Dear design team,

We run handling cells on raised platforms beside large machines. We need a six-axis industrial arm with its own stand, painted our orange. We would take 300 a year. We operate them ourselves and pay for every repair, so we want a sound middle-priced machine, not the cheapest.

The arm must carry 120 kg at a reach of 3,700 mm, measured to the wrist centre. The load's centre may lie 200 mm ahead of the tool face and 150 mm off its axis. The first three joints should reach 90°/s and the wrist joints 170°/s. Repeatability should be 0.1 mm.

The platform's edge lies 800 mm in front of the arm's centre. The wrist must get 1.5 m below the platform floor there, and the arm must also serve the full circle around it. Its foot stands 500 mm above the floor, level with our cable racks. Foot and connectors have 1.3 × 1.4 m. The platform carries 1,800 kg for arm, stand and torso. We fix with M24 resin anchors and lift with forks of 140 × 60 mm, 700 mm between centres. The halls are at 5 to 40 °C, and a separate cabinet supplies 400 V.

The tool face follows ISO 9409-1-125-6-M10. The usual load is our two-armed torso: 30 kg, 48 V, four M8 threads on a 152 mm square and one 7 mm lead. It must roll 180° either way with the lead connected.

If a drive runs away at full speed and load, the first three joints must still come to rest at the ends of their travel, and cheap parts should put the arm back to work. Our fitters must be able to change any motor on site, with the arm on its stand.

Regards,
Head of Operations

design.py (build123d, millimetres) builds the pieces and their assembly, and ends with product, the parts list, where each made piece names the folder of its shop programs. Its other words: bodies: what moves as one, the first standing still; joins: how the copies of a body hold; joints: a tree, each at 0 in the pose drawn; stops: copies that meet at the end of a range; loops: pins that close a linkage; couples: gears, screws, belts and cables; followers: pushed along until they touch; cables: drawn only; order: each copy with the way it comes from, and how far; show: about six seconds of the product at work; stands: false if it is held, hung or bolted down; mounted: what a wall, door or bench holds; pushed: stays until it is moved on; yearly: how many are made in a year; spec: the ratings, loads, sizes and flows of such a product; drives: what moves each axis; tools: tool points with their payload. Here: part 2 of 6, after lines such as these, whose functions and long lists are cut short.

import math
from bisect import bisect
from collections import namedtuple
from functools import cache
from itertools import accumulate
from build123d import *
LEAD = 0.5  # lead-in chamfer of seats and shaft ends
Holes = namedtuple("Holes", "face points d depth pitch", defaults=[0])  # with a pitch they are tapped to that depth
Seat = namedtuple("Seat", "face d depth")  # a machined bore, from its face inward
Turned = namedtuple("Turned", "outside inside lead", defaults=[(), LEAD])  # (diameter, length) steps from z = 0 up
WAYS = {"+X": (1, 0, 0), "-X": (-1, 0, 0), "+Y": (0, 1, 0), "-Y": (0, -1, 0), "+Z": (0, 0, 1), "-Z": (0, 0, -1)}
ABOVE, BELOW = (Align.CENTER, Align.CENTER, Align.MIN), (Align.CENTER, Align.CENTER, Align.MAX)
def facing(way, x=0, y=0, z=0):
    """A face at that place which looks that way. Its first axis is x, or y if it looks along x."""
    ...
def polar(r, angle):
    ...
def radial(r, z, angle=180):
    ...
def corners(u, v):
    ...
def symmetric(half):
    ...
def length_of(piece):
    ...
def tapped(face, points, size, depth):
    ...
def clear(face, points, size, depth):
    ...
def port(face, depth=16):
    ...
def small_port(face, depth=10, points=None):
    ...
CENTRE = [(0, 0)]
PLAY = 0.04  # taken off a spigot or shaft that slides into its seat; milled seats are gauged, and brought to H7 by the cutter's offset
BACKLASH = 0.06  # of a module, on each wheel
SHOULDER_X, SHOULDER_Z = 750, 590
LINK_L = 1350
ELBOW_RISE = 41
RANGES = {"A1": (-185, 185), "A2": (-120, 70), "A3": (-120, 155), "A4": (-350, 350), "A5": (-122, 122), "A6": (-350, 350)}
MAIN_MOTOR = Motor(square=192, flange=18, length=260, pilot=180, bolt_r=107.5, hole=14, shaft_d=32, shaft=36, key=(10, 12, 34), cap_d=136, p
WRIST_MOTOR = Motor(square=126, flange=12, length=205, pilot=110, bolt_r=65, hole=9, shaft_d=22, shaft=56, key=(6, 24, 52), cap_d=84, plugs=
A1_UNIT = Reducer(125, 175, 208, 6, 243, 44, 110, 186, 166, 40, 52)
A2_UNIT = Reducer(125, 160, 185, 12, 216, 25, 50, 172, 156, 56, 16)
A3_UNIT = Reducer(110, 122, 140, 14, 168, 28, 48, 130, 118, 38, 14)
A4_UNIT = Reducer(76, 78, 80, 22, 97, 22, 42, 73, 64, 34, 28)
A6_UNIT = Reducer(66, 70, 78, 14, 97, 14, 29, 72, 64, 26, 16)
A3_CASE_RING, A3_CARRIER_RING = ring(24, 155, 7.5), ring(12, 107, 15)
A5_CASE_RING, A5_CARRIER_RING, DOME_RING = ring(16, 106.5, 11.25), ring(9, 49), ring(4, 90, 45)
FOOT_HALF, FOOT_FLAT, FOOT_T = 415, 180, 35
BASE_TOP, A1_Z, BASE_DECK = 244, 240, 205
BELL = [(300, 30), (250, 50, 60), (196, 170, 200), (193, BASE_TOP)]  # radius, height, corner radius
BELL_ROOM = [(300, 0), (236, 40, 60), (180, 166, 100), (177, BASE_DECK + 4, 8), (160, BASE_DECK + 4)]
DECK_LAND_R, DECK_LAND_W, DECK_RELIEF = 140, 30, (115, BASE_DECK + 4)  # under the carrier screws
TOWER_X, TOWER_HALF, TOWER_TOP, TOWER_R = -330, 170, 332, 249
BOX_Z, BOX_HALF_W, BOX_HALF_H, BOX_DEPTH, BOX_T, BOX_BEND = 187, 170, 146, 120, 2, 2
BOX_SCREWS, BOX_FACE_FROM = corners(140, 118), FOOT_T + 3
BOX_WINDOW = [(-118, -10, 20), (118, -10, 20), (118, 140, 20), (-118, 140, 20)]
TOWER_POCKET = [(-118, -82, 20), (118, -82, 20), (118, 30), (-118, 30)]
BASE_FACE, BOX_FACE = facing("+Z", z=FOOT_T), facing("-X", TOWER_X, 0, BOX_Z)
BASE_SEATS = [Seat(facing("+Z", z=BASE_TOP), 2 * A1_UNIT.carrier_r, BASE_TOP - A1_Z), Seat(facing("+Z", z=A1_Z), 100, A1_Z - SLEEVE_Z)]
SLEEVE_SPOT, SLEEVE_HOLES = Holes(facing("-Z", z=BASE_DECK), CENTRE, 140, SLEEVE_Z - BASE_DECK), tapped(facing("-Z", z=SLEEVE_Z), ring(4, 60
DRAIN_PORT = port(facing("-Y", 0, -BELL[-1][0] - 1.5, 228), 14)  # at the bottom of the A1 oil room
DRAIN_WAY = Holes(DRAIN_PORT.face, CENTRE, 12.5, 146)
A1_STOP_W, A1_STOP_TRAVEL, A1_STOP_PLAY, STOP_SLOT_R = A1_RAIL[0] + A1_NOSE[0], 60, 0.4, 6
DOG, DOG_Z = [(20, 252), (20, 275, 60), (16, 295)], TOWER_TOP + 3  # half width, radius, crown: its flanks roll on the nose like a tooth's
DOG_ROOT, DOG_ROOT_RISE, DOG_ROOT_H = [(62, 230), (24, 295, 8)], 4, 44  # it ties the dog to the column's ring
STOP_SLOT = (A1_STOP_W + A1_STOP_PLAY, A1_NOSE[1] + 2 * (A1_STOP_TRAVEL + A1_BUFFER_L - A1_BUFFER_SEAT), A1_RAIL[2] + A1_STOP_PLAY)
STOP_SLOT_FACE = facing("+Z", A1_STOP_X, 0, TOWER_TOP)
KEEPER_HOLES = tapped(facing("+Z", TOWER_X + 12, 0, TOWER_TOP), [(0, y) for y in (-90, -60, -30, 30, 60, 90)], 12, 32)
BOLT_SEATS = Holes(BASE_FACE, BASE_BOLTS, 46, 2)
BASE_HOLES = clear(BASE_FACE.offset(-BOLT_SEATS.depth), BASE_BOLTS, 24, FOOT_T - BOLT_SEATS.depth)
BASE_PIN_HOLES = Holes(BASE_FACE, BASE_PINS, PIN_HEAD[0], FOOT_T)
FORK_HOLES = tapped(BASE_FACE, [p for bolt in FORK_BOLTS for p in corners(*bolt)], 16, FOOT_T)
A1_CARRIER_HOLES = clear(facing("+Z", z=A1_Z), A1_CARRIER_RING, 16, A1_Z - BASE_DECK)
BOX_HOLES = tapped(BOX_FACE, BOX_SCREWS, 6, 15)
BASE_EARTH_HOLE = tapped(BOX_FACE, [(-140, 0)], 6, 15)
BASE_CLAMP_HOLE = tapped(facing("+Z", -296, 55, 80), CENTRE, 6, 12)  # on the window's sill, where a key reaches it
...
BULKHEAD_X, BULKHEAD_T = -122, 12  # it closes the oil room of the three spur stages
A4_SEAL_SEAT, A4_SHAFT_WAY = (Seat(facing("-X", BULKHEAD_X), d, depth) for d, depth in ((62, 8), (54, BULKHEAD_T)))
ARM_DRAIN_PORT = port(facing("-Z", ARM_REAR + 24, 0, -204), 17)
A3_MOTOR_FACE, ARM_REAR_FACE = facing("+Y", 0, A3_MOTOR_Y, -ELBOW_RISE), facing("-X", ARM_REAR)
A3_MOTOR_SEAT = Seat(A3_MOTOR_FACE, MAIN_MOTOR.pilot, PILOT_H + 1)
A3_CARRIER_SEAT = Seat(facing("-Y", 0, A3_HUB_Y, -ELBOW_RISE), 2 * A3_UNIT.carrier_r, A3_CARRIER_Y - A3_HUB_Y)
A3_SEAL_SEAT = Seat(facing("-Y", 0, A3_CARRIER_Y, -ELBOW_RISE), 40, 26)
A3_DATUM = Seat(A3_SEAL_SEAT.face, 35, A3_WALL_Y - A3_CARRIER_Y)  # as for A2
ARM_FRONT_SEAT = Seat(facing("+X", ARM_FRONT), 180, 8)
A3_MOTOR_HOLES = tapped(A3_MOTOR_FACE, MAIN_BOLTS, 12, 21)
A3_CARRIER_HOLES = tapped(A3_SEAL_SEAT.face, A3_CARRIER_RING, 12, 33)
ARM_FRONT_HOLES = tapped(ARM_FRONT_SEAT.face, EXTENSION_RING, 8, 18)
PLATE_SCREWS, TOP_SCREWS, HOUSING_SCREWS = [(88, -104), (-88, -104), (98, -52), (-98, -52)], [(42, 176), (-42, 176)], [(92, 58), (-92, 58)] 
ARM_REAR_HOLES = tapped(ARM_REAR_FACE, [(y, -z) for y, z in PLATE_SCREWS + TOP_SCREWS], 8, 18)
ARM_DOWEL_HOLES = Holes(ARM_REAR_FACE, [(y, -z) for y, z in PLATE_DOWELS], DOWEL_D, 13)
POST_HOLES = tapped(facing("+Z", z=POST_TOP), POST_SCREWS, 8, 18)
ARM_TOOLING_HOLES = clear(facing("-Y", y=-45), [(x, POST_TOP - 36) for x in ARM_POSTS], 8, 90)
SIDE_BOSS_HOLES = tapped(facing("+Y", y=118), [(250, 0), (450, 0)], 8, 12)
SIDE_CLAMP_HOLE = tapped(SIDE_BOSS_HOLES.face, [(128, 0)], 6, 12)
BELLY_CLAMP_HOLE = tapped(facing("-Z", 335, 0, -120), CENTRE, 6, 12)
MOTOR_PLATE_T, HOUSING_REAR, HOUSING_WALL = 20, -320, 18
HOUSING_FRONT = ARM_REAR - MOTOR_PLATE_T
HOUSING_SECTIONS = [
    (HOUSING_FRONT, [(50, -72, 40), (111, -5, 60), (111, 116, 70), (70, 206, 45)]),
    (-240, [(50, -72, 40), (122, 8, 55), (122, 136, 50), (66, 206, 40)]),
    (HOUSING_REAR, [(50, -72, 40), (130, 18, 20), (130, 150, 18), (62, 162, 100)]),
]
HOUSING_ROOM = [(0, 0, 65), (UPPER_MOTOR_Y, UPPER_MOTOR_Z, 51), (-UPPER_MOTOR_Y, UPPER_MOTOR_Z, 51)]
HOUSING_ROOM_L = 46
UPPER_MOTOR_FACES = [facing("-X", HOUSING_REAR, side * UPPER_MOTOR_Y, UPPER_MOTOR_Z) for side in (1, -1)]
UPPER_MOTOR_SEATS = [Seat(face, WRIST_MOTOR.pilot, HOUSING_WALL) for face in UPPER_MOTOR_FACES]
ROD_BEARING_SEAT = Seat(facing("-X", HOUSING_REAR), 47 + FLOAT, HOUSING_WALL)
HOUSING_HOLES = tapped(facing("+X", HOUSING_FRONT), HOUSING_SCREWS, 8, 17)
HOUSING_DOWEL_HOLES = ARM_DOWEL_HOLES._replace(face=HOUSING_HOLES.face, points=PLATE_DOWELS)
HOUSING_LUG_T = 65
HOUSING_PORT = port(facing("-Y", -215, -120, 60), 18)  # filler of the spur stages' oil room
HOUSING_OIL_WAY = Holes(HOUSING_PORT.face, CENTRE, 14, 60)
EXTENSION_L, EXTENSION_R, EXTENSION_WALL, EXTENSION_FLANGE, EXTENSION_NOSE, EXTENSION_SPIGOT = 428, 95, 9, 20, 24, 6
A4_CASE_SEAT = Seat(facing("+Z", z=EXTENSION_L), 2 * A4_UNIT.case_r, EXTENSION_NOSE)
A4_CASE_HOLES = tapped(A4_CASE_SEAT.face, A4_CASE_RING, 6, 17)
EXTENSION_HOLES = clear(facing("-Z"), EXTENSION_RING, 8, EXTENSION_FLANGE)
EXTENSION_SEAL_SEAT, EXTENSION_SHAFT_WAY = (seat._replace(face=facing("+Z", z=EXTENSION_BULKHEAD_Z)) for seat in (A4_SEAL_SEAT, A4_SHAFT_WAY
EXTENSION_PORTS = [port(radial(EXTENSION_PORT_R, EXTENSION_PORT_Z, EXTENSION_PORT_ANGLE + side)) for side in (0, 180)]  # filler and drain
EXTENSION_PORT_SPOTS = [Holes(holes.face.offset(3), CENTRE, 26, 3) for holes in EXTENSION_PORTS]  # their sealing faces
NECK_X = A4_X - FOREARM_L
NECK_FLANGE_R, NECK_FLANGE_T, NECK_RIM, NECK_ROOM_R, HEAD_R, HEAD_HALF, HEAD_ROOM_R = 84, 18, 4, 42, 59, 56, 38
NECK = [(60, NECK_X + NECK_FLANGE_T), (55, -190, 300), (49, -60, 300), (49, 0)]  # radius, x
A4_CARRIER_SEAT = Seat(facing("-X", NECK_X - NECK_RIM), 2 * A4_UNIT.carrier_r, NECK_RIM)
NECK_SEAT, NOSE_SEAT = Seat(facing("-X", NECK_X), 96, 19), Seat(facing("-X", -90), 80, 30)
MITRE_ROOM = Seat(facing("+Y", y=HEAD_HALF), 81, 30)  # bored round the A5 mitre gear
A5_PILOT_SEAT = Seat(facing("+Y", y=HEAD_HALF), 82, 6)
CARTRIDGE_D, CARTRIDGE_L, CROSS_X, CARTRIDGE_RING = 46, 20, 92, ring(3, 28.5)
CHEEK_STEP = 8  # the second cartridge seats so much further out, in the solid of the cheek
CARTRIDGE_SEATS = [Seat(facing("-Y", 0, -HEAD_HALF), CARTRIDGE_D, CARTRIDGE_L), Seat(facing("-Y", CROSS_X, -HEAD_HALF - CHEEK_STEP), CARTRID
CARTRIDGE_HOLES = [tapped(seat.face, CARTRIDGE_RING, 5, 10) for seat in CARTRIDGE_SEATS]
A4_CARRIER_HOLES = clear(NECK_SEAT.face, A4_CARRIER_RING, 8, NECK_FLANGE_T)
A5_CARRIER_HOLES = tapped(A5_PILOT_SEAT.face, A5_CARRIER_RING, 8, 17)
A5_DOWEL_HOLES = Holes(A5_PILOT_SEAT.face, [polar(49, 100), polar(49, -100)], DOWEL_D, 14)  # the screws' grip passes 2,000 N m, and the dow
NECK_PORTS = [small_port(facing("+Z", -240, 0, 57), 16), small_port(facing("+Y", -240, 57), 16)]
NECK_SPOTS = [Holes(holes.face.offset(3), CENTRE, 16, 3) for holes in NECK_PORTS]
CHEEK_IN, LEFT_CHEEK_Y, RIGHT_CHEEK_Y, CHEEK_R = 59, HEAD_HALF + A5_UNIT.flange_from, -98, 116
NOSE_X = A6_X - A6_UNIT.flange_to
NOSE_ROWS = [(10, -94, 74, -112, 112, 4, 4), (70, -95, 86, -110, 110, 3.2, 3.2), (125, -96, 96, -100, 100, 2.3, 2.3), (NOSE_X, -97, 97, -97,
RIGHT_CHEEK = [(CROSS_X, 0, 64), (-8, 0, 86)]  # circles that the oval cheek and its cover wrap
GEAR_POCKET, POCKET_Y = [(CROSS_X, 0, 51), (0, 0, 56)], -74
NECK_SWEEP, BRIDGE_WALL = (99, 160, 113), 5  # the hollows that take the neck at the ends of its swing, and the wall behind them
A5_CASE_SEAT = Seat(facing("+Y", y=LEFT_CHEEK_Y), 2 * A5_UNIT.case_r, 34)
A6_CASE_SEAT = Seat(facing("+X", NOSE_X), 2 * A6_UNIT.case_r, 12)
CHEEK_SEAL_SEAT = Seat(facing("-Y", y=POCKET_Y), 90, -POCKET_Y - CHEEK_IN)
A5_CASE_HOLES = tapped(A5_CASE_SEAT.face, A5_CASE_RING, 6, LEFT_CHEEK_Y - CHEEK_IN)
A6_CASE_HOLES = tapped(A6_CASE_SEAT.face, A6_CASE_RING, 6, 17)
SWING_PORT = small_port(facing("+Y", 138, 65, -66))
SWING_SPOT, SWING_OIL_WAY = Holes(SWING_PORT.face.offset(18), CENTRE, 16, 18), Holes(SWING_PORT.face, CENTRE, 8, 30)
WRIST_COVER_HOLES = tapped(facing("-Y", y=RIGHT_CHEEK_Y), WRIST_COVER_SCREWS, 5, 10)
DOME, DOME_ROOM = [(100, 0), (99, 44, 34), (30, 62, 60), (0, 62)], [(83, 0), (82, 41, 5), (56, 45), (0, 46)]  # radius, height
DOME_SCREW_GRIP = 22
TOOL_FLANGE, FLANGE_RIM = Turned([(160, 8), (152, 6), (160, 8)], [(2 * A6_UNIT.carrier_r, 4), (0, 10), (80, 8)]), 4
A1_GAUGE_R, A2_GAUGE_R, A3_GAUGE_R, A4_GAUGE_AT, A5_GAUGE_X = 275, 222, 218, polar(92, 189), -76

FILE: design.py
GAUGE_SEATS = {
    "A1": small_port(facing("+Z", -A1_GAUGE_R, 0, RING_Z + 22), 16),
    "A2": small_port(facing("+Y", SHOULDER_X - A2_GAUGE_R, A2_FACE_Y + 15, SHOULDER_Z), 15),
    "A3": small_port(facing("+Y", 0, -96, -ELBOW_RISE - A3_GAUGE_R), 14),
    "A4": small_port(facing("+X", NECK_X + 12, *A4_GAUGE_AT), 14),
    "A5": small_port(facing("-Y", A5_GAUGE_X, RIGHT_CHEEK_Y)),
    "A6": small_port(facing("+Y", 142, 100), points=[(0, 14), (0, -14)]),
}
A5_PROBE_WAY = Holes(GAUGE_SEATS["A5"].face, CENTRE, 6, -RIGHT_CHEEK_Y - CHEEK_IN)
NOTCHES = {axis: Holes(face, CENTRE, 4, 2) for axis, face in {
    "A1": facing("+Z", *polar(A1_GAUGE_R, 150), TOWER_TOP),
    "A2": facing("+Y", 0, SHOULDER_FACE_Y, A2_GAUGE_R),
    "A3": facing("+Y", LINK_L - A3_GAUGE_R, A3_DOG_FACE.origin.Y),
    "A4": facing("-Z", A4_GAUGE_AT[0], -A4_GAUGE_AT[1], A4_UNIT.flange_from),
    "A5": facing("-Y", A5_GAUGE_X, -50),
    "A6": facing("+X", TOOL_FLANGE.outside[0][0] / 2, 0, FLANGE_RIM),
}.items()}

# Cable guide on the forearm
GUIDE_T, GUIDE_BEND, GUIDE_HALF, GUIDE_TOP_HALF, GUIDE_FROM, GUIDE_TO = 2, 4, 122, 62, 72, 872
GUIDE_SIDE = [(GUIDE_TO, 98, 10), (745, 0, 30), (598, 4, 30), (529, -23, 20), (477, 30, 20), (227, 33, 10), (211, 69, 10), (100, 75, 20), (GUIDE_FROM, 112, 10)]  # x, z
GUIDE_VENTS = [(x, z) for x in (122, 162, 202) for z in (92, 108)]
GUIDE_PANEL, GUIDE_PANEL_T = [(250, 46, 4), (474, 42, 8), (524, -8, 8), (572, 30, 10), (566, 108, 10), (480, 90, 20), (296, 92, 4)], 5
PANEL_SCREWS, GUIDE_SLOTS, GUIDE_SLOT, GUIDE_SLOT_UP = [(524, 8), (504, 55), (300, 66)], (115, 273), (12, 46), 22
STAY, STAY_T = [(215, -16, 8), (500, -16, 8), (500, 24, 8), (215, 24, 8)], 3
RAIL_Z, RAIL_H, RAIL_HALF, RAIL_FROM, RAIL_TO = POST_TOP + GUIDE_T, 40, 40, 100, 1055
RAIL = symmetric([(RAIL_HALF, 0), (RAIL_HALF, 15), (32, 15), (32, 25), (RAIL_HALF, 25), (RAIL_HALF, RAIL_H)])
CARRIAGE_FROM, CARRIAGE_TO, CARRIAGE_TOP, CARRIAGE_SCREWS = 800, 1040, 62, [(850, 0), (990, 0)]
CARRIAGE = symmetric([(41, RAIL_H), (41, 4), (70, 4), (70, 18), (52, 18), (52, 32), (70, 32), (70, 46), (60, 46), (60, 70), (42, 70), (42, CARRIAGE_TOP), (30, CARRIAGE_TOP), (30, 70), (14, 70), (14, CARRIAGE_TOP)])
BRACKET_T, HOOD_R, HOOD_Z, HOOD_L, HOOD_T = 8, 88, 358, 85, 3
BRACKET = symmetric([(98, 172, 12), (98, 262, 20), (HOOD_R + 4, 290, 20), (HOOD_R + 4, HOOD_Z + HOOD_R + 4, HOOD_R)])
BRACKET_WINDOW = symmetric([(68, 240, 16), (68, 362, 16)])
BRACKET_SCREWS = [(18, RAIL_Z + RAIL_H / 2), (-18, RAIL_Z + RAIL_H / 2)]
GRIP_AT = (70, 188)
GRIP_HOLE = Holes(facing("+Z", z=BRACKET_T), [GRIP_AT], 16, BRACKET_T, 1.5)  # for the cord grip of the tool lead

# Connector plate and boards, in the axes of the box's face
PANEL_T = 4
POWER_AT, POWER_CUT, POWER_SCREWS = (30, 30), (18, 56), corners(16, 65)  # size 24 B heavy-duty connector
ROUND_SOCKETS, EARTH_AT = [(120, 10), (120, 60), (60, -70)], (-40, -80)
M5_NUT, M6_NUT = (5, 8, 4.7), (6, 10, 5.2)  # ISO 4032
PALM_T, LUG_MOUTH = 2, facing("+X", 24, 0, 3.8)
RDC_AT, RDC_SIZE, MEMORY_AT, MEMORY_SIZE, BOARD_T, STANDOFF_H = (-72, 20), (100, 150), (-10, -112), (44, 24), 1.6, 10
RDC_HOLES, MEMORY_HOLES = corners(45, 70) + [(45, 0), (-45, 0)], [(17, 0), (-17, 0)]

# Harness clamps, and the angle that carries the one on top of the column
HARNESS_D, LINER_D, CLAMP_W, CLAMP_LEGS, CLAMP_REACH, CLAMP_SPACER = 45, 48.6, 15, 2, 35, (12, 6.4, 30)
CLAMP_LOOP = facing("+Y", -CLAMP_REACH, 0, (LINER_D + CLAMP_LEGS) / 2)
HARNESS_POST_HOLE = tapped(facing("-Y", 455, -112, 470), CENTRE, 12, 22)
HARNESS_POST = Turned([(12, 15), (9.5, 4), (22, 196)])  # it holds the shoulder's loop outside the link arm's hub, and below the counterbalance
ANGLE_R, ANGLE_FOOT, ANGLE_LEG, ANGLE_T, ANGLE_HALF = 182, 65, 50, 6, 38
ANGLE = [(ANGLE_R, ANGLE_T), (ANGLE_R, ANGLE_T - ANGLE_LEG), (ANGLE_R + ANGLE_T, ANGLE_T - ANGLE_LEG), (ANGLE_R + ANGLE_T, 0), (ANGLE_R + ANGLE_FOOT, 0), (ANGLE_R + ANGLE_FOOT, ANGLE_T)]
ANGLE_HOLES = [clear(facing("+Z", z=ANGLE_T), [polar(CLAMP_PAD_R, 90 + side) for side in CLAMP_PAD_SPREAD], 6, ANGLE_T), tapped(facing("-Y", 26, ANGLE_R, -28), CENTRE, 6, ANGLE_T)]

# Torso, from the tool flange: shoulder, elbow, wrist and grip of each arm
TORSO_ARMS = {
    "left": [(135, 55, 153), (-178, 84, 272), (-70, -200, 392), (4, -264, 443)],
    "right": [(150, 5, -163), (-172, -9, -314), (-158, -312, -305), (-126, -382, -302)],
}


# ---------------------------------------------------------------- sketches and features


def outline(points):
    """A flat face through corners (u, v) or (u, v, radius)."""
    spots, runs = [Vector(p[0], p[1]) for p in points], []
    for k, (p, at) in enumerate(zip(points, spots)):
        if len(p) < 3 or not p[2]:
            runs.append([at])
            continue
        back, on = (spots[k - 1] - at).normalized(), (spots[(k + 1) % len(spots)] - at).normalized()
        half = math.radians(back.get_angle(on)) / 2
        reach = p[2] / math.tan(half)
        runs.append([at + back * reach, at + (back + on).normalized() * (p[2] / math.sin(half) - p[2]), at + on * reach])
    return joined(runs)


def hull(circles, margin=0):
    """The face that wraps circles (u, v, radius), given anticlockwise."""
    normals = [math.degrees(math.atan2(b[1] - a[1], b[0] - a[0]) - math.acos((a[2] - b[2]) / math.dist(a[:2], b[:2]))) for a, b in zip(circles, circles[1:] + circles[:1])]
    runs = []
    for k, (u, v, r) in enumerate(circles):
        turn = (normals[k] - normals[k - 1]) % 360
        runs.append([Vector(u, v) + Vector(*polar(r + margin, normals[k - 1] + turn * share)) for share in (0, 0.5, 1)])
    return joined(runs)


def joined(runs):
    """A face from corners and three-point arcs, with straight lines between them."""
    edges = []
    for run, following in zip(runs, runs[1:] + runs[:1]):
        if len(run) == 3:
            edges.append(Edge.make_three_point_arc(*run))
        if (following[0] - run[-1]).length > 1e-6:
            edges.append(Edge.make_line(run[-1], following[0]))
    return Face(Wire(edges))


def oblong(u0, u1, v0, v1, r=0):
    return outline([(u0, v0, r), (u1, v0, r), (u1, v1, r), (u0, v1, r)])


def centred(length, width, r=0):
    return oblong(-length / 2, length / 2, -width / 2, width / 2, r)


def pad(face, shape, depth, mode=Mode.ADD):
    """Extrudes a sketch from a face inward; a negative depth goes outward."""
    extrude(face * shape, amount=depth, dir=-face.z_dir, mode=mode)


def boss(face, d, depth, foot_d=None, points=CENTRE, mode=Mode.ADD, stock=0):
    """Round bosses from a face inward, which widen to foot_d, with machining stock on top."""
    with Locations(*[face.location * Pos(u, v) for u, v in points]):
        if stock:
            Cylinder(d / 2, stock, align=ABOVE, mode=mode)
        if foot_d:
            Cone(foot_d / 2, d / 2, depth, align=BELOW, mode=mode)
        else:
            Cylinder(d / 2, depth, align=BELOW, mode=mode)


def spun(face, profile, mode=Mode.ADD):
    """Revolves corners (radius, height, corner radius) about a face's normal."""
    revolve(face.location * (Plane.XZ * outline(profile)), Axis(face.origin, face.z_dir), mode=mode)


def to_axis(profile):
    return [(0, profile[0][1]), *profile, (0, profile[-1][1])]


def bore(*seats):
    for face, d, depth in seats:
        spun(face, to_axis([(d / 2 + LEAD, 0), (d / 2, -LEAD), (d / 2, -depth)]), Mode.SUBTRACT)


def drill_depth(holes):
    return holes.depth + 2 * holes.pitch


def drill(*patterns):
    for holes in patterns:
        r, core = holes.d / 2, (holes.d - holes.pitch) / 2
        steps = [(r, 0), (r, -holes.depth)] + [(core, -holes.depth), (core, -drill_depth(holes))] * bool(holes.pitch)
        tool = Solid.revolve(Plane.XZ * outline(to_axis(steps)), 360, Axis.Z)
        with Locations(*[holes.face.location * Pos(u, v) for u, v in holes.points]):
            add(tool, mode=Mode.SUBTRACT)


def section(x, y0, y1, z0, z1, above, below, mid, draft=1.5):
    """The outline across X at x: y0 to y1 wide at height mid, z0 to z1 high. A fullness of 2 is an ellipse, 6 nearly square."""
    y, half, edges = (y0 + y1) / 2, (y1 - y0) / 2, []
    for high, power in ((z1 - mid, above), (z0 - mid, below)):
        lean = min(math.tan(math.radians(draft)) * abs(high), 0.6 * half)
        turns = [k * math.pi / 400 for k in range(401)]
        rise = [abs(math.sin(t)) ** (2 / power) if 0 < k < 400 else 0 for k, t in enumerate(turns)]
        fine = [Vector(x, y + (half - lean * r) * math.copysign(abs(math.cos(t)) ** (2 / power), math.cos(t)), mid + high * r) for t, r in zip(turns, rise)]
        run = [0, *accumulate((b - a).length for a, b in zip(fine, fine[1:]))]
        spots = [(bisect(run, s := run[-1] * k / 12) - 1, s) for k in range(1, 12)]
        points = [fine[0], *(fine[i] + (fine[i + 1] - fine[i]) * ((s - run[i]) / (run[i + 1] - run[i])) for i, s in spots), fine[-1]]
        ways = [Vector(0, -lean, way * high).normalized() * (run[-1] / 12) for way in (1, -1)]
        edges.append(Edge.make_spline(points, ways, parameters=list(range(13)), scale=False))
    return Wire(edges)


def even(rows, count):
    """Rows at even steps, on curves that pass through the given ones and never overshoot them."""
    steps = [math.hypot(b[0] - a[0], max(abs(v - u) for u, v in zip(a[1:], b[1:]))) for a, b in zip(rows, rows[1:])]
    rates = [[(v - u) / h for u, v in zip(a, b)] for a, b, h in zip(rows, rows[1:], steps)]
    slopes = [rates[0], *([2 * p * q / (p + q) if p * q > 0 else 0 for p, q in zip(a, b)] for a, b in zip(rates, rates[1:])), rates[-1]]
    out = []
    for i in range(count):
        s, k = i * sum(steps) / (count - 1), 0
        while k < len(steps) - 1 and s > steps[k]:
            s, k = s - steps[k], k + 1
        t, h = s / steps[k], steps[k]
        out.append([(1 + 2 * t) * (1 - t) ** 2 * a + t * (1 - t) ** 2 * h * p + t * t * (3 - 2 * t) * b + t * t * (t - 1) * h * q for a, b, p, q in zip(rows[k], rows[k + 1], slopes[k], slopes[k + 1])])
    return out


def body(rows, mid=0, count=20):
    """A smooth solid along X through rows, with draft to both sides of the height mid."""
    return Solid.make_loft([section(*row, mid) for row in even(rows, count)])


def cast(mould):
    """Starts a piece from its outer body, less its cores."""
    outer, cores = mould
    add(outer)
    for core in cores:
        add(core, mode=Mode.SUBTRACT)


# ---------------------------------------------------------------- castings
# Each has a mould: its outer body and its cores, with machining stock on the faces that fit.


def base_mould(stock=0):
    foot = [(side * x, side * y, 60) for side in (1, -1) for x, y in ((FOOT_HALF, -FOOT_FLAT), (FOOT_HALF, FOOT_FLAT), (FOOT_FLAT, FOOT_HALF), (-FOOT_FLAT, FOOT_HALF))]
    with BuildPart() as outer:
        loft([facing("+Z", z=z) * oblong(TOWER_X - 5, -120, -half, half, 16) for z, half in ((20, TOWER_HALF + 6), (TOWER_TOP + stock, TOWER_HALF))])
        pad(BOX_FACE.offset(stock), oblong(-200, 200, -200, BOX_Z - BOX_FACE_FROM), -10, Mode.SUBTRACT)
        spun(Plane.XY, to_axis([(TOWER_R - 3, A1_Z - 4), (TOWER_R, TOWER_TOP + 4)]), Mode.SUBTRACT)
        spun(Plane.XY, to_axis([*BELL, (BELL[-1][0], BASE_TOP + stock)]))
        extrude(facing("+Z", z=-10) * outline(foot), amount=FOOT_T + 10, taper=2)
        split(bisect_by=facing("+Z", z=-stock))
    with BuildPart() as core:
        land = [(DECK_LAND_R + side * DECK_LAND_W / 2, BASE_DECK - under) for side, under in ((1, 0), (1, stock), (-1, stock), (-1, 0))]
        spun(Plane.XY, to_axis([(BELL_ROOM[0][0], -60), *BELL_ROOM, *land, DECK_RELIEF]))
        boss(facing("+Z", z=BASE_TOP + 50), 80, 120)
        pad(BOX_FACE.offset(60), outline(BOX_WINDOW), 290)
        pad(BOX_FACE.offset(60), outline(TOWER_POCKET), 122)
        boss(BASE_CLAMP_HOLE.face, 20, 36, 28, mode=Mode.SUBTRACT)
    return outer.part, [core.part]


def make_base():
    with BuildPart() as base:
        cast(base_mould())
        bore(*BASE_SEATS)
        drill(SLEEVE_SPOT)
        bore(Seat(SLEEVE_HOLES.face, *BASE_SEATS[1][1:]))
        pad(STOP_SLOT_FACE, centred(*STOP_SLOT[:2], STOP_SLOT_R), STOP_SLOT[2], Mode.SUBTRACT)
        drill(BOLT_SEATS, BASE_HOLES, BASE_PIN_HOLES, FORK_HOLES, A1_CARRIER_HOLES, BOX_HOLES, BASE_EARTH_HOLE, BASE_CLAMP_HOLE, SLEEVE_HOLES, DRAIN_WAY, DRAIN_PORT, KEEPER_HOLES, NOTCHES["A1"])
    return base.part


def stop_face(centre, r, y, angle, way, back=0):
    """A face that looks along the circle r about a joint's axis; angle rises from +x toward +z, and so does way +1."""
    (x, z), (u, w) = polar(r, angle), polar(way, angle + 90)
    return Plane((centre[0] + x, y, centre[1] + z), x_dir=(0, 1, 0), z_dir=(u, 0, w)).offset(-back)


OVERTRAVEL = 1  # degrees between the end of a range and its buffer
A2_BUFFER_FACES = [stop_face((0, 0), STOP_R, STOP_Y, lug, way) for lug, way in zip(A2_LUGS, (1, -1))]
# Each crush tube lies along the tangent on which it is struck. Its tip stands at these angles about its joint.
A2_BUFFER_ARC = math.degrees(math.asin(A2_BUFFER[2] / (A2_TUBE_R - A2_CRUSH_TUBE.outside[-1][0] / 2)))
A2_TIPS = [lug - end + way * (OVERTRAVEL + A2_BUFFER_ARC) for lug, end, way in zip(A2_LUGS, RANGES["A2"], (1, -1))]
A3_TIPS = [end + way * (180 - OVERTRAVEL - A3_DOG_HALF) for end, way in zip(RANGES["A3"], (1, -1))]
A2_BLOCK_FACES = [stop_face((SHOULDER_X, SHOULDER_Z), A2_TUBE_R, STOP_Y, tip, -way, length_of(A2_CRUSH_TUBE)) for tip, way in zip(A2_TIPS, (1, -1))]
A3_BUFFER_FACES = [stop_face((0, -ELBOW_RISE), A3_STOP_R, A3_STOP_Y, tip, way, length_of(A3_BUFFER)) for tip, way in zip(A3_TIPS, (1, -1))]
STOP_BLOCK = [(at.X, at.Z) for face, way in zip(A2_BLOCK_FACES, (1, -1)) for at in [face.from_local_coords((0, way * v)) for v in (-STOP_BLOCK_IN, STOP_BLOCK_OUT)][::way]]  # x, z
STOP_BAY = [(0, 0, SWEEP_R), (*polar(STOP_BAY_R, sum(A2_TIPS) / 2), STOP_BAY_END_R)]  # circles that the link arm's room wraps
A2_BUFFER_HOLES = [tapped(face, CENTRE, 8, 18) for face in A2_BUFFER_FACES]
A2_TUBE_HOLES = [tapped(face, CENTRE, 8, 13) for face in A2_BLOCK_FACES]
A3_BUFFER_HOLES = [tapped(face, CENTRE, 8, 18) for face in A3_BUFFER_FACES]


def above_flank(wall=0):
    """The room between the column's falling flank and its collar; with a wall, as seen from inside."""
    shape = Pos(0, 0, CREASE_Y * CREASE_FALL - 1.5 * wall) * (Plane.XZ * outline([*CREASE, (CREASE[-1][0], 1000), (CREASE[0][0], 1000)]))
    with BuildPart() as air:
        extrude(shape, amount=320, dir=Vector(0, 1, -CREASE_FALL).normalized())
        pad(facing("+Z", z=1200), hull([*BOWL, COLLAR_RUN_OUT], COLLAR_WALL - wall), 1200, Mode.SUBTRACT)
    return air.part

def column_mould(stock=0):
    shoulder, half = A2_CARRIER_SEAT.face, MOTOR_PAD / 2
    with BuildPart() as sweep:  # the room in which the link arm's flange and stop rib turn
        pad(shoulder.offset(150), hull(STOP_BAY), 150)
        pad(facing("-Y", y=A2_FACE_Y), outline(STOP_BLOCK), -150, Mode.SUBTRACT)
        fillet(sweep.edges(Select.NEW).filter_by(Axis.Y), STOP_BLOCK_FILLET)
        boss(shoulder.offset(150), 2 * (MARK[1][0] + MARK_GAP), 150 - A2_FACE_Y + MARK_LUG_Y + MARK_GAP)
        boss(A2_CARRIER_SEAT.face.offset(stock + 1), A2_CARRIER_SEAT.d - 2 * stock - 2, A2_CARRIER_SEAT.depth + 1)
        spun(A2_MOTOR_FACE, to_axis([(30, 10), (30, -36), (84, -36, 5), (92, -50)]))
    with BuildPart() as outer:
        pad(PIVOT_FACE.offset(-22), hull(PIVOT_WEB), 134)
        pad(PIVOT_FACE, hull(PIVOT_WEB, -18), PIVOT_POCKET, Mode.SUBTRACT)
        boss(PIVOT_FACE, 70, PIVOT_POCKET + 4, stock=stock)
        boss(PIVOT_FACE.offset(10), PIVOT_CORE_D, 170, mode=Mode.SUBTRACT)
        add(body(COLUMN_ROWS, SHOULDER_Z, 44) - above_flank())
        pad(facing("+Z", z=COLLAR_TOP), hull(BOWL, COLLAR_WALL), COLLAR_TOP - DECK_Z)
        spun(Plane.XY, to_axis([(A1_UNIT.flange_r, RING_Z - stock), (A1_UNIT.flange_r, RING_Z), (A1_UNIT.flange_r + 2.5, 478), (A1_UNIT.flange_r - 20, 540)]))
        boss(facing("-Z", *FILLER_AT, RING_Z + 4), FILLER_D, FILLER_Z - RING_Z)
        with Locations((*FILLER_AT, FILLER_Z)):
            Sphere(FILLER_D / 2 - 0.5)
        boss(FILLER_PORT.face, 34, 40)
        for x0, x1, z in COLUMN_PADS:
            loft([facing("+Z", z=level) * oblong(x0 - grow, x1 + grow, PAD_Y[0] - grow, PAD_Y[1] + grow, 8) for level, grow in ((z, 0), ((z + SHOULDER_Z) / 2, 8))])
        boss(BOSS_FACE, 30, 40, 44, BOSS_POINTS)
        boss(facing("+Z", z=CLAMP_PAD_Z), 26, 60, 31, CLAMP_PADS)
        pad(GAUGE_SEATS["A1"].face, hull([(0, 0, 14), (45, 0, 26)]), GAUGE_SEATS["A1"].depth)
        for half_plan, z in ((DOG, DOG_Z), (DOG_ROOT, RING_Z + DOG_ROOT_RISE)):
            pad(facing("+Z", z=z), Rot(0, 0, -90) * outline(symmetric(half_plan)), -DOG_ROOT_H)
        boss(HARNESS_POST_HOLE.face, 34, 40, 44)
    with BuildPart() as room:
        add(body(COLUMN_ROOM, SHOULDER_Z, 30) - above_flank(COLLAR_WALL))
        pad(facing("+Z", z=860), hull(BOWL), 860 - DECK_Z)
        boss(facing("+Z", z=DECK_Z), 2 * A1_UNIT.flange_r + 20, 80, mode=Mode.SUBTRACT)
        pad(A1_MOTOR_FACE.offset(stock), oblong(-half, half, -half, half, 24), 140 + stock, Mode.SUBTRACT)
        pad(shoulder.offset(150), hull([(u, v, r + wall) for (u, v, r), wall in zip(STOP_BAY, (15, STOP_BAY_WALL))]), 165, Mode.SUBTRACT)
        boss(A2_MOTOR_FACE.offset(-2), 2 * WINDOW[0][2] + 30, 100, mode=Mode.SUBTRACT)
        pad(A2_MOTOR_FACE.offset(-2), hull([*WINDOW, WINDOW[1]]), -220)
        boss(A2_MOTOR_FACE.offset(stock), 2 * WINDOW[0][2] - 14, 20, mode=Mode.SUBTRACT)
        boss(BOSS_FACE, 30, BOSS_L, points=BOSS_POINTS, mode=Mode.SUBTRACT)
        boss(CABLE_WAY, CABLE_WAY_D, 330)
    with BuildPart() as gears:
        top = RING_Z + A1_CASE_SEAT.depth
        spun(Plane.XY, to_axis([(A1_UNIT.case_r - 1 - stock, RING_Z - 50), (A1_UNIT.case_r - 1 - stock, top - stock), (A1_UNIT.case_r - 12, top - stock), (A1_UNIT.case_r - 12, top + 4), (GEAR_ROOM_R, GEAR_ROOM_Z), (SLEEVE_HOLE / 2, GEAR_ROOM_Z), (SLEEVE_HOLE / 2, DECK_Z + 5)]))
        boss(A1_MOTOR_FACE.offset(10), MAIN_MOTOR.pilot - 14, A1_MOTOR_Z - A1_BEARING_Z + 10)
        spun(A1_BEARING_SEAT.face, to_axis([(A1_BEARING_CORE_D / 2 + 8, 2), (A1_BEARING_CORE_D / 2, -6), (A1_BEARING_CORE_D / 2, RING_Z - A1_BEARING_Z)]))
    return outer.part, [room.part, sweep.part, gears.part]


def make_column():
    with BuildPart() as column:
        cast(column_mould())
        bore(A1_CASE_SEAT, A1_SEAL_SEAT, A1_PINION_WAY, A1_BEARING_SEAT, A1_MOTOR_SEAT, A2_MOTOR_SEAT, A2_SEAL_SEAT, A2_CARRIER_SEAT, A2_DATUM, PIVOT_RECESS, PIVOT_SEAT)
        drill(A1_CASE_HOLES, A1_MOTOR_HOLES, A2_MOTOR_HOLES, A2_CARRIER_HOLES, BOSS_HOLES, FILLER_PORT, FILLER_WAY, CLAMP_PAD_HOLES, DECK_CLAMP_HOLE, COLUMN_DRAINS, *COLUMN_TOOLING_HOLES)
        drill(HARNESS_POST_HOLE, GAUGE_SEATS["A1"], GAUGE_SEATS["A2"], *A2_TUBE_HOLES)
    return column.part


def link_body(rows, wall=0):
    """The link arm's faceted beam, with a ridge along its inner face."""
    wires = []
    for x, out, inner, half in even(rows, 16):
        out, inner, half = out + wall, inner - wall, half - wall
        side = [(inner + (out - inner) * across, half * up, r) for across, up, r in LINK_FACETS]
        wires.append((facing("+X", x) * outline(side + [(y, -z, r) for y, z, r in side[-2:0:-1]])).outer_wire())
    return Solid.make_loft(wires)


def link_arm_mould(stock=0):
    shoulder, elbow = A2_CASE_SEAT.face, A3_CASE_SEAT.face
    with BuildPart() as outer:
        spun(shoulder, to_axis([(SHOULDER_HUB[0][0], stock), *SHOULDER_HUB[1:]]))
        extrude(outline(SHOULDER_SLANT), amount=250, both=True, mode=Mode.SUBTRACT)
        add(link_body(LINK_ROWS))
        spun(elbow, to_axis([(ELBOW_HUB[0][0], stock), *ELBOW_HUB[1:]]))
        boss(CRANK_SEAT.face, 66, 130, 96, stock=stock)
        flank = [(A3_STOP_R - r, r * math.tan(math.radians(A3_DOG_HALF)), 3) for r in (A3_STOP_R - A3_DOG_L / 2, A3_STOP_R + A3_DOG_L / 2)]
        pad(A3_DOG_FACE, outline(flank + [(u, -v, r) for u, v, r in flank[::-1]]), 46)
        roots, tips = ([Vector(polar(r, lug)) for lug in A2_LUGS] for r in (200, STOP_R + A2_BUFFER[1] / 2))
        rib = joined([[tips[1], Vector(polar(*RIB_WAIST)), tips[0]], [roots[0], Vector(polar(200, RIB_WAIST[1])), roots[1]]])
        pad(facing("-Y", y=STOP_Y - A2_BUFFER[0] / 2), rib, A2_BUFFER[0])
        pad(facing("-Y", y=MARK_LUG_Y), Rot(0, 0, MARK_LUG) * outline(MARK), -24)
    with BuildPart() as crank_rib:
        extrude(shoulder.location * Rot(0, 0, -CRANK_ANGLE) * (Plane.XZ * outline(CRANK_RIB)), amount=CRANK_RIB_T / 2, both=True)
        draft(crank_rib.faces().sort_by(SortBy.AREA)[-2:], facing("-Y", y=SHOULDER_FACE_Y + SHOULDER_CUP[0][1]), CRANK_RIB_DRAFT)
    with BuildPart() as room:
        add(link_body(LINK_ROWS, LINK_WALL))
        boss(shoulder, 2 * SHOULDER_ROOM[0][0] + 34, -SHOULDER_CUP[0][1] + 14, mode=Mode.SUBTRACT)
        boss(elbow.offset(10), 2 * ELBOW_HUB[0][0] - 4, ELBOW_FACE_Y - ELBOW_COVER_Y + 20, mode=Mode.SUBTRACT)
        spun(shoulder, to_axis(SHOULDER_CUP))
        case, ledge, cover = A3_UNIT.case_r, ELBOW_COVER_Y - ELBOW_FACE_Y, ELBOW_COVER_D / 2
        spun(elbow, to_axis([(case - 1 - stock, 50), (case - 1 - stock, -12), (case + 3, -12), (case + 3, ledge + 16), (ELBOW_WAY_D / 2, ledge + 16), (ELBOW_WAY_D / 2, ledge - 4), (cover + 5, ledge - 4), (cover + 5, -210)]))
        boss(CRANK_SEAT.face, 64, 128, 94, mode=Mode.SUBTRACT)
        add(crank_rib.part, mode=Mode.SUBTRACT)
        fillet(room.edges(Select.NEW), CRANK_RIB_FILLET)
        boss(LINK_CABLE_WAY, CABLE_WAY_D, 70)
        boss(LINK_CLAMP_HOLE.face, 22, 38, 28, mode=Mode.SUBTRACT)
        boss(A3_DOG_FACE, 70, A3_DOG_T, mode=Mode.SUBTRACT)
    with BuildPart() as gears:
        spun(shoulder, to_axis([(A2_UNIT.case_r - 1 - stock, 50), (A2_UNIT.case_r - 1 - stock, -12), *SHOULDER_ROOM]))
    return outer.part, [room.part, gears.part]


def make_link_arm():
    with BuildPart() as link:
        cast(link_arm_mould())
        bore(A2_CASE_SEAT, A3_CASE_SEAT, ELBOW_COVER_SEAT, CRANK_RECESS, CRANK_SEAT)
        drill(A2_CASE_HOLES, A3_CASE_HOLES, ELBOW_COVER_HOLES, LINK_CLAMP_HOLE, A2_OIL_PORT, *LINK_TOOLING_HOLES, *A2_BUFFER_HOLES, NOTCHES["A2"], NOTCHES["A3"])
    return link.part


def a3_stop_rib(from_r, back):
    """The arc that ends so far behind the two buffers' tips, in x and z, from that radius outward."""
    axis, arcs = Vector(0, -ELBOW_RISE), []
    for r in (from_r, A3_RIB_OUT_R):
        a, b = (tip - way * math.degrees(math.asin(back / r)) for tip, way in zip(A3_TIPS, (1, -1)))
        arcs.append([axis + Vector(polar(r, angle)) for angle in (a, (a + b) / 2, b)])
    return joined([arcs[0], arcs[1][::-1]])


def forearm_mould(stock=0):
    hub, half = A3_CARRIER_SEAT.face, MOTOR_PAD / 2
    rows = [(ARM_REAR - 6, *ARM_ROWS[0][1:]), *ARM_ROWS[1:]]
    inner = [(x, y0 + ARM_WALL, y1 - ARM_WALL, z0 + ARM_WALL, z1 - ARM_WALL, *n) for x, y0, y1, z0, z1, *n in [(ARM_REAR + ARM_REAR_T, *ARM_ROWS[1][1:]), *ARM_ROWS[1:]]]
    with BuildPart() as rib:
        pad(facing("-Y", y=A3_RIB_LAND_Y), a3_stop_rib(A3_HUB_R - 40, A3_LAND_BACK), A3_RIB_ROOT_Y - A3_RIB_LAND_Y)
        pad(facing("-Y", y=A3_RIB_Y), a3_stop_rib(A3_RIB_IN_R, length_of(A3_BUFFER)), A3_RIB_ROOT_Y - A3_RIB_Y)
        fillet(rib.edges(Select.NEW), A3_RIB_FILLET)
    with BuildPart() as outer:
        add(body(rows))
        split(bisect_by=facing("+X", ARM_REAR - stock))
        spun(ARM_FRONT_SEAT.face, to_axis([(ARM_FLANGE_R, stock), (ARM_FLANGE_R, 8 - ARM_FLANGE_T, 6), (ARM_FLANGE_R - 16, -ARM_FLANGE_T - 24)]))
        boss(hub, 2 * A3_HUB_R, 96, 2 * A3_HUB_R - 20, stock=stock)
        pad(A3_MOTOR_FACE.offset(stock), oblong(-half, half, -half, half, 20), 100 + stock)
        for x in ARM_POSTS:
            loft([facing("+Z", x, 0, z) * oblong(-grow - 20, grow + 20, -grow - 38, grow + 38, 12) for z, grow in ((80, 8), (POST_TOP, 0))])
        boss(SIDE_BOSS_HOLES.face, 26, 16, 34, SIDE_CLAMP_HOLE.points + SIDE_BOSS_HOLES.points)
        boss(BELLY_CLAMP_HOLE.face, 20, 16, 28)
        boss(ARM_DRAIN_PORT.face, 32, 12, 40)
        pad(GAUGE_SEATS["A3"].face, hull([(0, 0, 13), (0, -90, 28)]), GAUGE_SEATS["A3"].depth)
        add(rib.part)
    with BuildPart() as room:
        add(body(inner))
        boss(ARM_FRONT_SEAT.face, 2 * ARM_FLANGE_R, ARM_FLANGE_T, mode=Mode.SUBTRACT)
        boss(hub, 2 * A3_HUB_R - 46, 84)
        boss(hub, 2 * A3_HUB_R - 20, A3_WEB_Y - A3_HUB_Y, mode=Mode.SUBTRACT)
        boss(hub, 25, A3_BOSS_Y - A3_HUB_Y, points=A3_CARRIER_RING, mode=Mode.SUBTRACT)
        boss(hub, 56, A3_WALL_Y - A3_HUB_Y, mode=Mode.SUBTRACT)
        pad(facing("-Y", y=A3_RIB_LAND_Y), a3_stop_rib(A3_HUB_R - 60, A3_LAND_BACK), A3_RIB_BACK_Y - A3_RIB_LAND_Y, Mode.SUBTRACT)
        pad(A3_MOTOR_FACE.offset(60), oblong(-half - 13, half + 13, -half - 13, 200, 20), 75, Mode.SUBTRACT)
        boss(A3_MOTOR_FACE, 25, 28, points=MAIN_BOLTS, mode=Mode.SUBTRACT)
        boss(ARM_FRONT_SEAT.face.offset(60), ARM_FRONT_SEAT.d - 10, 100)
        pad(facing("+X", ARM_REAR + ARM_REAR_T + 1), hull(REAR_WAY), 80)
        boss(facing("+X", BULKHEAD_X + 1), 2 * REAR_WAY[0][2] - 1, 20)
        boss(A4_SEAL_SEAT.face, 500, BULKHEAD_T, mode=Mode.SUBTRACT)
        boss(A4_SEAL_SEAT.face, 40, 5, 32, [(0, -LOWER_MOTOR_Z)])
        boss(A3_MOTOR_FACE.offset(10), MAIN_MOTOR.pilot - 40, 45)
        boss(hub.offset(10), A3_SEAL_SEAT.d - 8, 70)
        boss(SIDE_CLAMP_HOLE.face.offset(-SIDE_CLAMP_HOLE.depth), 16, 9, 28, SIDE_CLAMP_HOLE.points)  # the clamp's boss is cored out to an even wall
    with BuildPart() as notch:
        pad(A3_MOTOR_FACE.offset(-2), oblong(-NOTCH_HALF, NOTCH_HALF, -NOTCH_HALF, 220, 22), -110)
        pad(A3_MOTOR_FACE.offset(stock), oblong(2 - half, half - 2, 2 - half, half - 2, 20), 10, Mode.SUBTRACT)
    with BuildPart() as recess:
        boss(hub.offset(40 + stock), A3_CARRIER_SEAT.d - 2 - 2 * stock, A3_CARRIER_SEAT.depth + 40)
    return outer.part, [room.part, notch.part, recess.part]


def make_forearm():
    with BuildPart() as forearm:
        cast(forearm_mould())
        bore(A3_MOTOR_SEAT, A3_CARRIER_SEAT, A3_SEAL_SEAT, A3_DATUM, A4_SEAL_SEAT, A4_SHAFT_WAY, ARM_FRONT_SEAT)
        drill(A3_MOTOR_HOLES, A3_CARRIER_HOLES, ARM_FRONT_HOLES, ARM_REAR_HOLES, ARM_DOWEL_HOLES, POST_HOLES, SIDE_BOSS_HOLES, SIDE_CLAMP_HOLE, BELLY_CLAMP_HOLE, ARM_DRAIN_PORT, ARM_TOOLING_HOLES, GAUGE_SEATS["A3"], *A3_BUFFER_HOLES)
    return forearm.part


HOUSING_LUG_HOLES = clear(HOUSING_HOLES.face, TOP_SCREWS, 8, HOUSING_LUG_T)
HOUSING_LUG_SPOTS = Holes(ROD_BEARING_SEAT.face, [(y, -z) for y, z in TOP_SCREWS], 16, HOUSING_FRONT - HOUSING_LUG_T - HOUSING_REAR)
UPPER_MOTOR_HOLES = [tapped(face, WRIST_BOLTS, 8, 16) for face in UPPER_MOTOR_FACES]


def gear_housing_mould(stock=0):
    ridge = 1  # at the parting, for draft
    with BuildPart() as outer:
        faces = [facing("+X", x) * outline([(0, half[0][1] - ridge), *half, (0, half[-1][1] + 2 * ridge), *symmetric(half)[len(half):]]) for x, half in HOUSING_SECTIONS]
        loft(faces)
        if stock:
            extrude(faces[0], amount=stock, dir=WAYS["+X"])
            extrude(faces[-1], amount=stock, dir=WAYS["-X"])
    with BuildPart() as room:
        pad(facing("+X", HOUSING_REAR + HOUSING_WALL), hull(HOUSING_ROOM), -HOUSING_ROOM_L)
        pad(facing("+X", HOUSING_FRONT + 40), hull([(0, 0, 64), (26, 100, 44), (-26, 100, 44)]), 130)
        for face in UPPER_MOTOR_FACES:
            boss(face.offset(40), WRIST_MOTOR.pilot - 10, 65)
    return outer.part, [room.part]


def make_gear_housing():
    with BuildPart() as housing:
        cast(gear_housing_mould())
        bore(*UPPER_MOTOR_SEATS, ROD_BEARING_SEAT)
        drill(*UPPER_MOTOR_HOLES, HOUSING_HOLES, HOUSING_DOWEL_HOLES, HOUSING_LUG_HOLES, HOUSING_LUG_SPOTS, HOUSING_OIL_WAY, HOUSING_PORT)
    return housing.part


def extension_tube_mould(stock=0):
    r, top, spigot, inner = EXTENSION_R, EXTENSION_L + stock, (ARM_FRONT_SEAT.d - PLAY) / 2 + stock, EXTENSION_R - EXTENSION_WALL
    with BuildPart() as outer:
        spun(Plane.XY, to_axis([
            (spigot - LEAD, -EXTENSION_SPIGOT - stock), (spigot, LEAD - EXTENSION_SPIGOT - stock), (spigot, -stock), (ARM_FLANGE_R, -stock), (ARM_FLANGE_R, EXTENSION_FLANGE), (r + 1, EXTENSION_FLANGE),
            (r, EXTENSION_FLANGE + 30), (r - 2, EXTENSION_L - 40, 20), (A4_UNIT.flange_r, EXTENSION_L - 26), (A4_UNIT.flange_r, top),
        ]))
        for holes in EXTENSION_PORTS:
            boss(holes.face.offset(1.5), 30, 8, 46)
    with BuildPart() as room:
        nose, way = EXTENSION_L - EXTENSION_NOSE, A4_UNIT.case_r - 1 - stock
        spun(Plane.XY, to_axis([(inner - 5, -60), (inner - 5, 10), (inner, 30), (inner - 2, nose), (way, nose), (way, EXTENSION_L + 60)]))
        boss(EXTENSION_SHAFT_WAY.face, 2 * r, BULKHEAD_T, mode=Mode.SUBTRACT)
        boss(EXTENSION_SHAFT_WAY.face, EXTENSION_SHAFT_WAY.d - 6, BULKHEAD_T)
    return outer.part, [room.part]


def make_extension_tube():
    with BuildPart() as tube:
        cast(extension_tube_mould())
        bore(A4_CASE_SEAT, EXTENSION_SEAL_SEAT, EXTENSION_SHAFT_WAY)
        drill(A4_CASE_HOLES, EXTENSION_HOLES, *EXTENSION_PORTS, *EXTENSION_PORT_SPOTS)
    return tube.part


def wrist_body_mould(stock=0):
    axis, land, cored = facing("+X"), NOSE_SEAT.face.origin.X, NOSE_SEAT.d / 2 - 2
    with BuildPart() as outer:
        spun(axis, to_axis([(NECK_FLANGE_R, NECK_X - NECK_RIM - stock), (NECK_FLANGE_R, NECK_X - NECK_RIM), (NECK_FLANGE_R - 3, NECK_X + NECK_FLANGE_T, 3), *NECK]))
        boss(facing("+Y", y=HEAD_HALF + stock), 2 * HEAD_R, 2 * (HEAD_HALF + stock))
        pad(GAUGE_SEATS["A4"].face, hull([(0, 0, 11), (20, 3, 16)]), GAUGE_SEATS["A4"].depth)
    with BuildPart() as room:
        spun(axis, to_axis([(NECK_ROOM_R, NECK_X - 60), (NECK_ROOM_R, land), (cored, land + 5), (cored, land + NOSE_SEAT.depth - 5), (NECK_ROOM_R, land + NOSE_SEAT.depth), (NECK_ROOM_R, -20)]))
        boss(facing("+Y", y=HEAD_HALF + 50), 2 * HEAD_ROOM_R, 2 * HEAD_HALF + 50 - CARTRIDGE_L)
    return outer.part, [room.part]

def make_wrist_body():
    with BuildPart() as wrist:
        cast(wrist_body_mould())
        bore(A4_CARRIER_SEAT, NECK_SEAT, NOSE_SEAT, A5_PILOT_SEAT, MITRE_ROOM, CARTRIDGE_SEATS[0])
        drill(A4_CARRIER_HOLES, A5_CARRIER_HOLES, A5_DOWEL_HOLES, CARTRIDGE_HOLES[0], *NECK_SPOTS, *NECK_PORTS, GAUGE_SEATS["A4"], NOTCHES["A5"])
    return wrist.part


CHEEK_FACE_SEAT = Seat(A5_CASE_SEAT.face.offset(30), 2 * CHEEK_R + 2, 30)
CARTRIDGE_SPOT = Seat(facing("-Y", CROSS_X, POCKET_Y), 78, -POCKET_Y - HEAD_HALF - CHEEK_STEP)


def swing_housing_mould(stock=0):
    swing, (near_d, reach, far_d) = 180 - RANGES["A5"][1] - OVERTRAVEL, NECK_SWEEP
    ends = [Plane((0, 0, 0), x_dir=(z * side, 0, -x * side), z_dir=(-x, 0, -z)) for side in (1, -1) for x, z in [polar(1, -side * swing)]]
    with BuildPart() as outer:
        add(body([*NOSE_ROWS, (NOSE_X + 10, *NOSE_ROWS[-1][1:])], count=10))
        split(bisect_by=facing("-X", NOSE_X + stock))
        boss(A5_CASE_SEAT.face.offset(stock), 2 * CHEEK_R, 30)
        pad(WRIST_COVER_HOLES.face.offset(stock), hull(RIGHT_CHEEK), 60)
        pad(GAUGE_SEATS["A6"].face, hull([(0, 22, 13), (0, -22, 13)]), 16)
    with BuildPart() as gap:  # the neck swings between the cheeks, and ends its travel on their bridge
        pad(facing("-Y", y=-CHEEK_IN), outline([(0, 0), polar(220, swing), (-160, 190), (-160, -190), polar(220, -swing)]), 2 * CHEEK_IN)
        boss(facing("+Y", y=CHEEK_IN), 2 * HEAD_R + 5, 2 * CHEEK_IN)
        for end in ends:
            boss(end, near_d, reach, far_d)
        boss(A5_CASE_SEAT.face.offset(50), A5_CASE_SEAT.d - 8, A5_CASE_SEAT.depth + 51)
    with BuildPart() as room:
        case = A6_UNIT.case_r
        spun(A6_CASE_SEAT.face, to_axis([(case - 1 - stock, 50), (case - 1 - stock, -12), (case + 1.5, -12), (case + 1.5, -39), (36, -39), (36, CROSS_X - NOSE_X - 24.5, 6)]))
        for end in ends:
            boss(end, near_d + 2 * BRIDGE_WALL, reach, far_d + 2 * BRIDGE_WALL, mode=Mode.SUBTRACT)
        pad(facing("-Y", y=POCKET_Y), hull(GEAR_POCKET), -70)
        boss(CHEEK_SEAL_SEAT.face.offset(1), CHEEK_SEAL_SEAT.d - 8, CHEEK_SEAL_SEAT.depth + 1)
    return outer.part, [gap.part, room.part]


def make_swing_housing():
    with BuildPart() as housing:
        cast(swing_housing_mould())
        bore(CHEEK_FACE_SEAT, A5_CASE_SEAT, A6_CASE_SEAT, CHEEK_SEAL_SEAT, CARTRIDGE_SPOT, CARTRIDGE_SEATS[1])
        drill(A5_CASE_HOLES, A6_CASE_HOLES, WRIST_COVER_HOLES, CARTRIDGE_HOLES[1], A5_PROBE_WAY, GAUGE_SEATS["A5"], GAUGE_SEATS["A6"], SWING_SPOT, SWING_OIL_WAY, SWING_PORT)
    return housing.part


DOME_HOLES = clear(facing("-Z"), DOME_RING, 5, DOME_SCREW_GRIP)
DOME_SPOTS = Holes(facing("+Z", z=DOME[1][1] + 2), DOME_RING, 10, DOME[1][1] + 2 - DOME_SCREW_GRIP)
DOME_PORT = port(facing("+Z", z=DOME[-1][1]), DOME[-1][1] - DOME_ROOM[2][1])


def wrist_dome_mould(stock=0):
    with BuildPart() as outer:
        spun(Plane.XY, [(0, -stock), (DOME[0][0], -stock), *DOME[1:]])
    with BuildPart() as room:
        spun(Plane.XY, [(0, -10), (DOME_ROOM[0][0], -10), *DOME_ROOM[1:]])
    return outer.part, [room.part]


def make_wrist_dome():
    with BuildPart() as dome:
        cast(wrist_dome_mould())
        drill(DOME_HOLES, DOME_SPOTS, DOME_PORT)
    return dome.part


# ---------------------------------------------------------------- turned pieces and gears


def start_of(steps, k):
    return sum(length for _, length in steps[:k])


def stepped(steps, way, lead=LEAD):
    """The line (radius, z) along steps, with a lead-in on each edge that an end can see; way is 1 outside and -1 inside."""
    line, z, radii = [], 0, [d / 2 for d, _ in steps]
    for k, (r, (_, length)) in enumerate(zip(radii, steps)):
        first = r and all(way * (r - other) > LEAD for other in radii[:k])
        last = r and all(way * (r - other) > LEAD for other in radii[k + 1:])
        line += [(r - way * lead, z), (r, z + lead)] if first else [(r, z)]
        z += length
        line += [(r, z - lead), (r - way * lead, z)] if last else [(r, z)]
    return line


def inside_of(piece):
    rest = length_of(piece) - sum(length for _, length in piece.inside)
    return [*piece.inside, *[(0, rest)] * (rest > 1e-6)]


def turn(piece):
    spun(Plane.XY, stepped(piece.outside, 1, piece.lead) + stepped(inside_of(piece), -1, piece.lead)[::-1])


def turned(piece, *holes):
    with BuildPart() as part:
        turn(piece)
        drill(*holes)
    return part.part


def flank(module, teeth, shift=0, past=0.0):
    """An involute flank from root to tip, as radii and degrees from the tooth's middle."""
    pitch, pressure = module * teeth / 2, math.radians(20)
    base, root, tip = pitch * math.cos(pressure), pitch + module * (shift - 1.25), pitch + module * (shift + 1) + past
    half = (math.pi / 2 + 2 * shift * math.tan(pressure) - BACKLASH) / teeth + math.tan(pressure) - pressure
    radii = [max(base, root) + (tip - max(base, root)) * share for share in (0, 0.15, 0.4, 0.7, 1)]
    return root, [(r, math.degrees(half - math.tan(math.acos(base / r)) + math.acos(base / r))) for r in radii]


def toothed(gear, past=0.0):
    """A spur gear's face, with a tooth on +x."""
    root, side = flank(gear.module, gear.teeth, gear.shift, past)
    edges, step = [], 360 / gear.teeth
    for k in range(gear.teeth):
        up, down = ([Vector(polar(r, k * step + way * a)) for r, a in side] for way in (-1, 1))
        feet = [Vector(polar(root, k * step + a)) for a in (-side[0][1], side[0][1], step - side[0][1])]
        edges += [Edge.make_spline(up), Edge.make_line(up[-1], down[-1]), Edge.make_spline(down[::-1]), Edge.make_line(feet[1], feet[2])]
        if side[0][0] > root:
            edges += [Edge.make_line(feet[0], up[0]), Edge.make_line(down[0], feet[1])]
    return Face(Wire(edges))


def hob(gear):
    rim = Wire.make_circle(gear.module * (gear.teeth / 2 + 2))
    pad(Plane.XY.offset(gear.end), Face(rim, [toothed(gear, 0.1).outer_wire()]), gear.end - gear.start, Mode.SUBTRACT)


Keyway = namedtuple("Keyway", "w to start end")  # broached toward +x
Hub = namedtuple("Hub", "blank teeth keyway screw")


def set_screw_hole(hub_d, bore_d, z, size):
    return tapped(radial(hub_d / 2, z), CENTRE, size, (hub_d - bore_d) / 2 + 1)
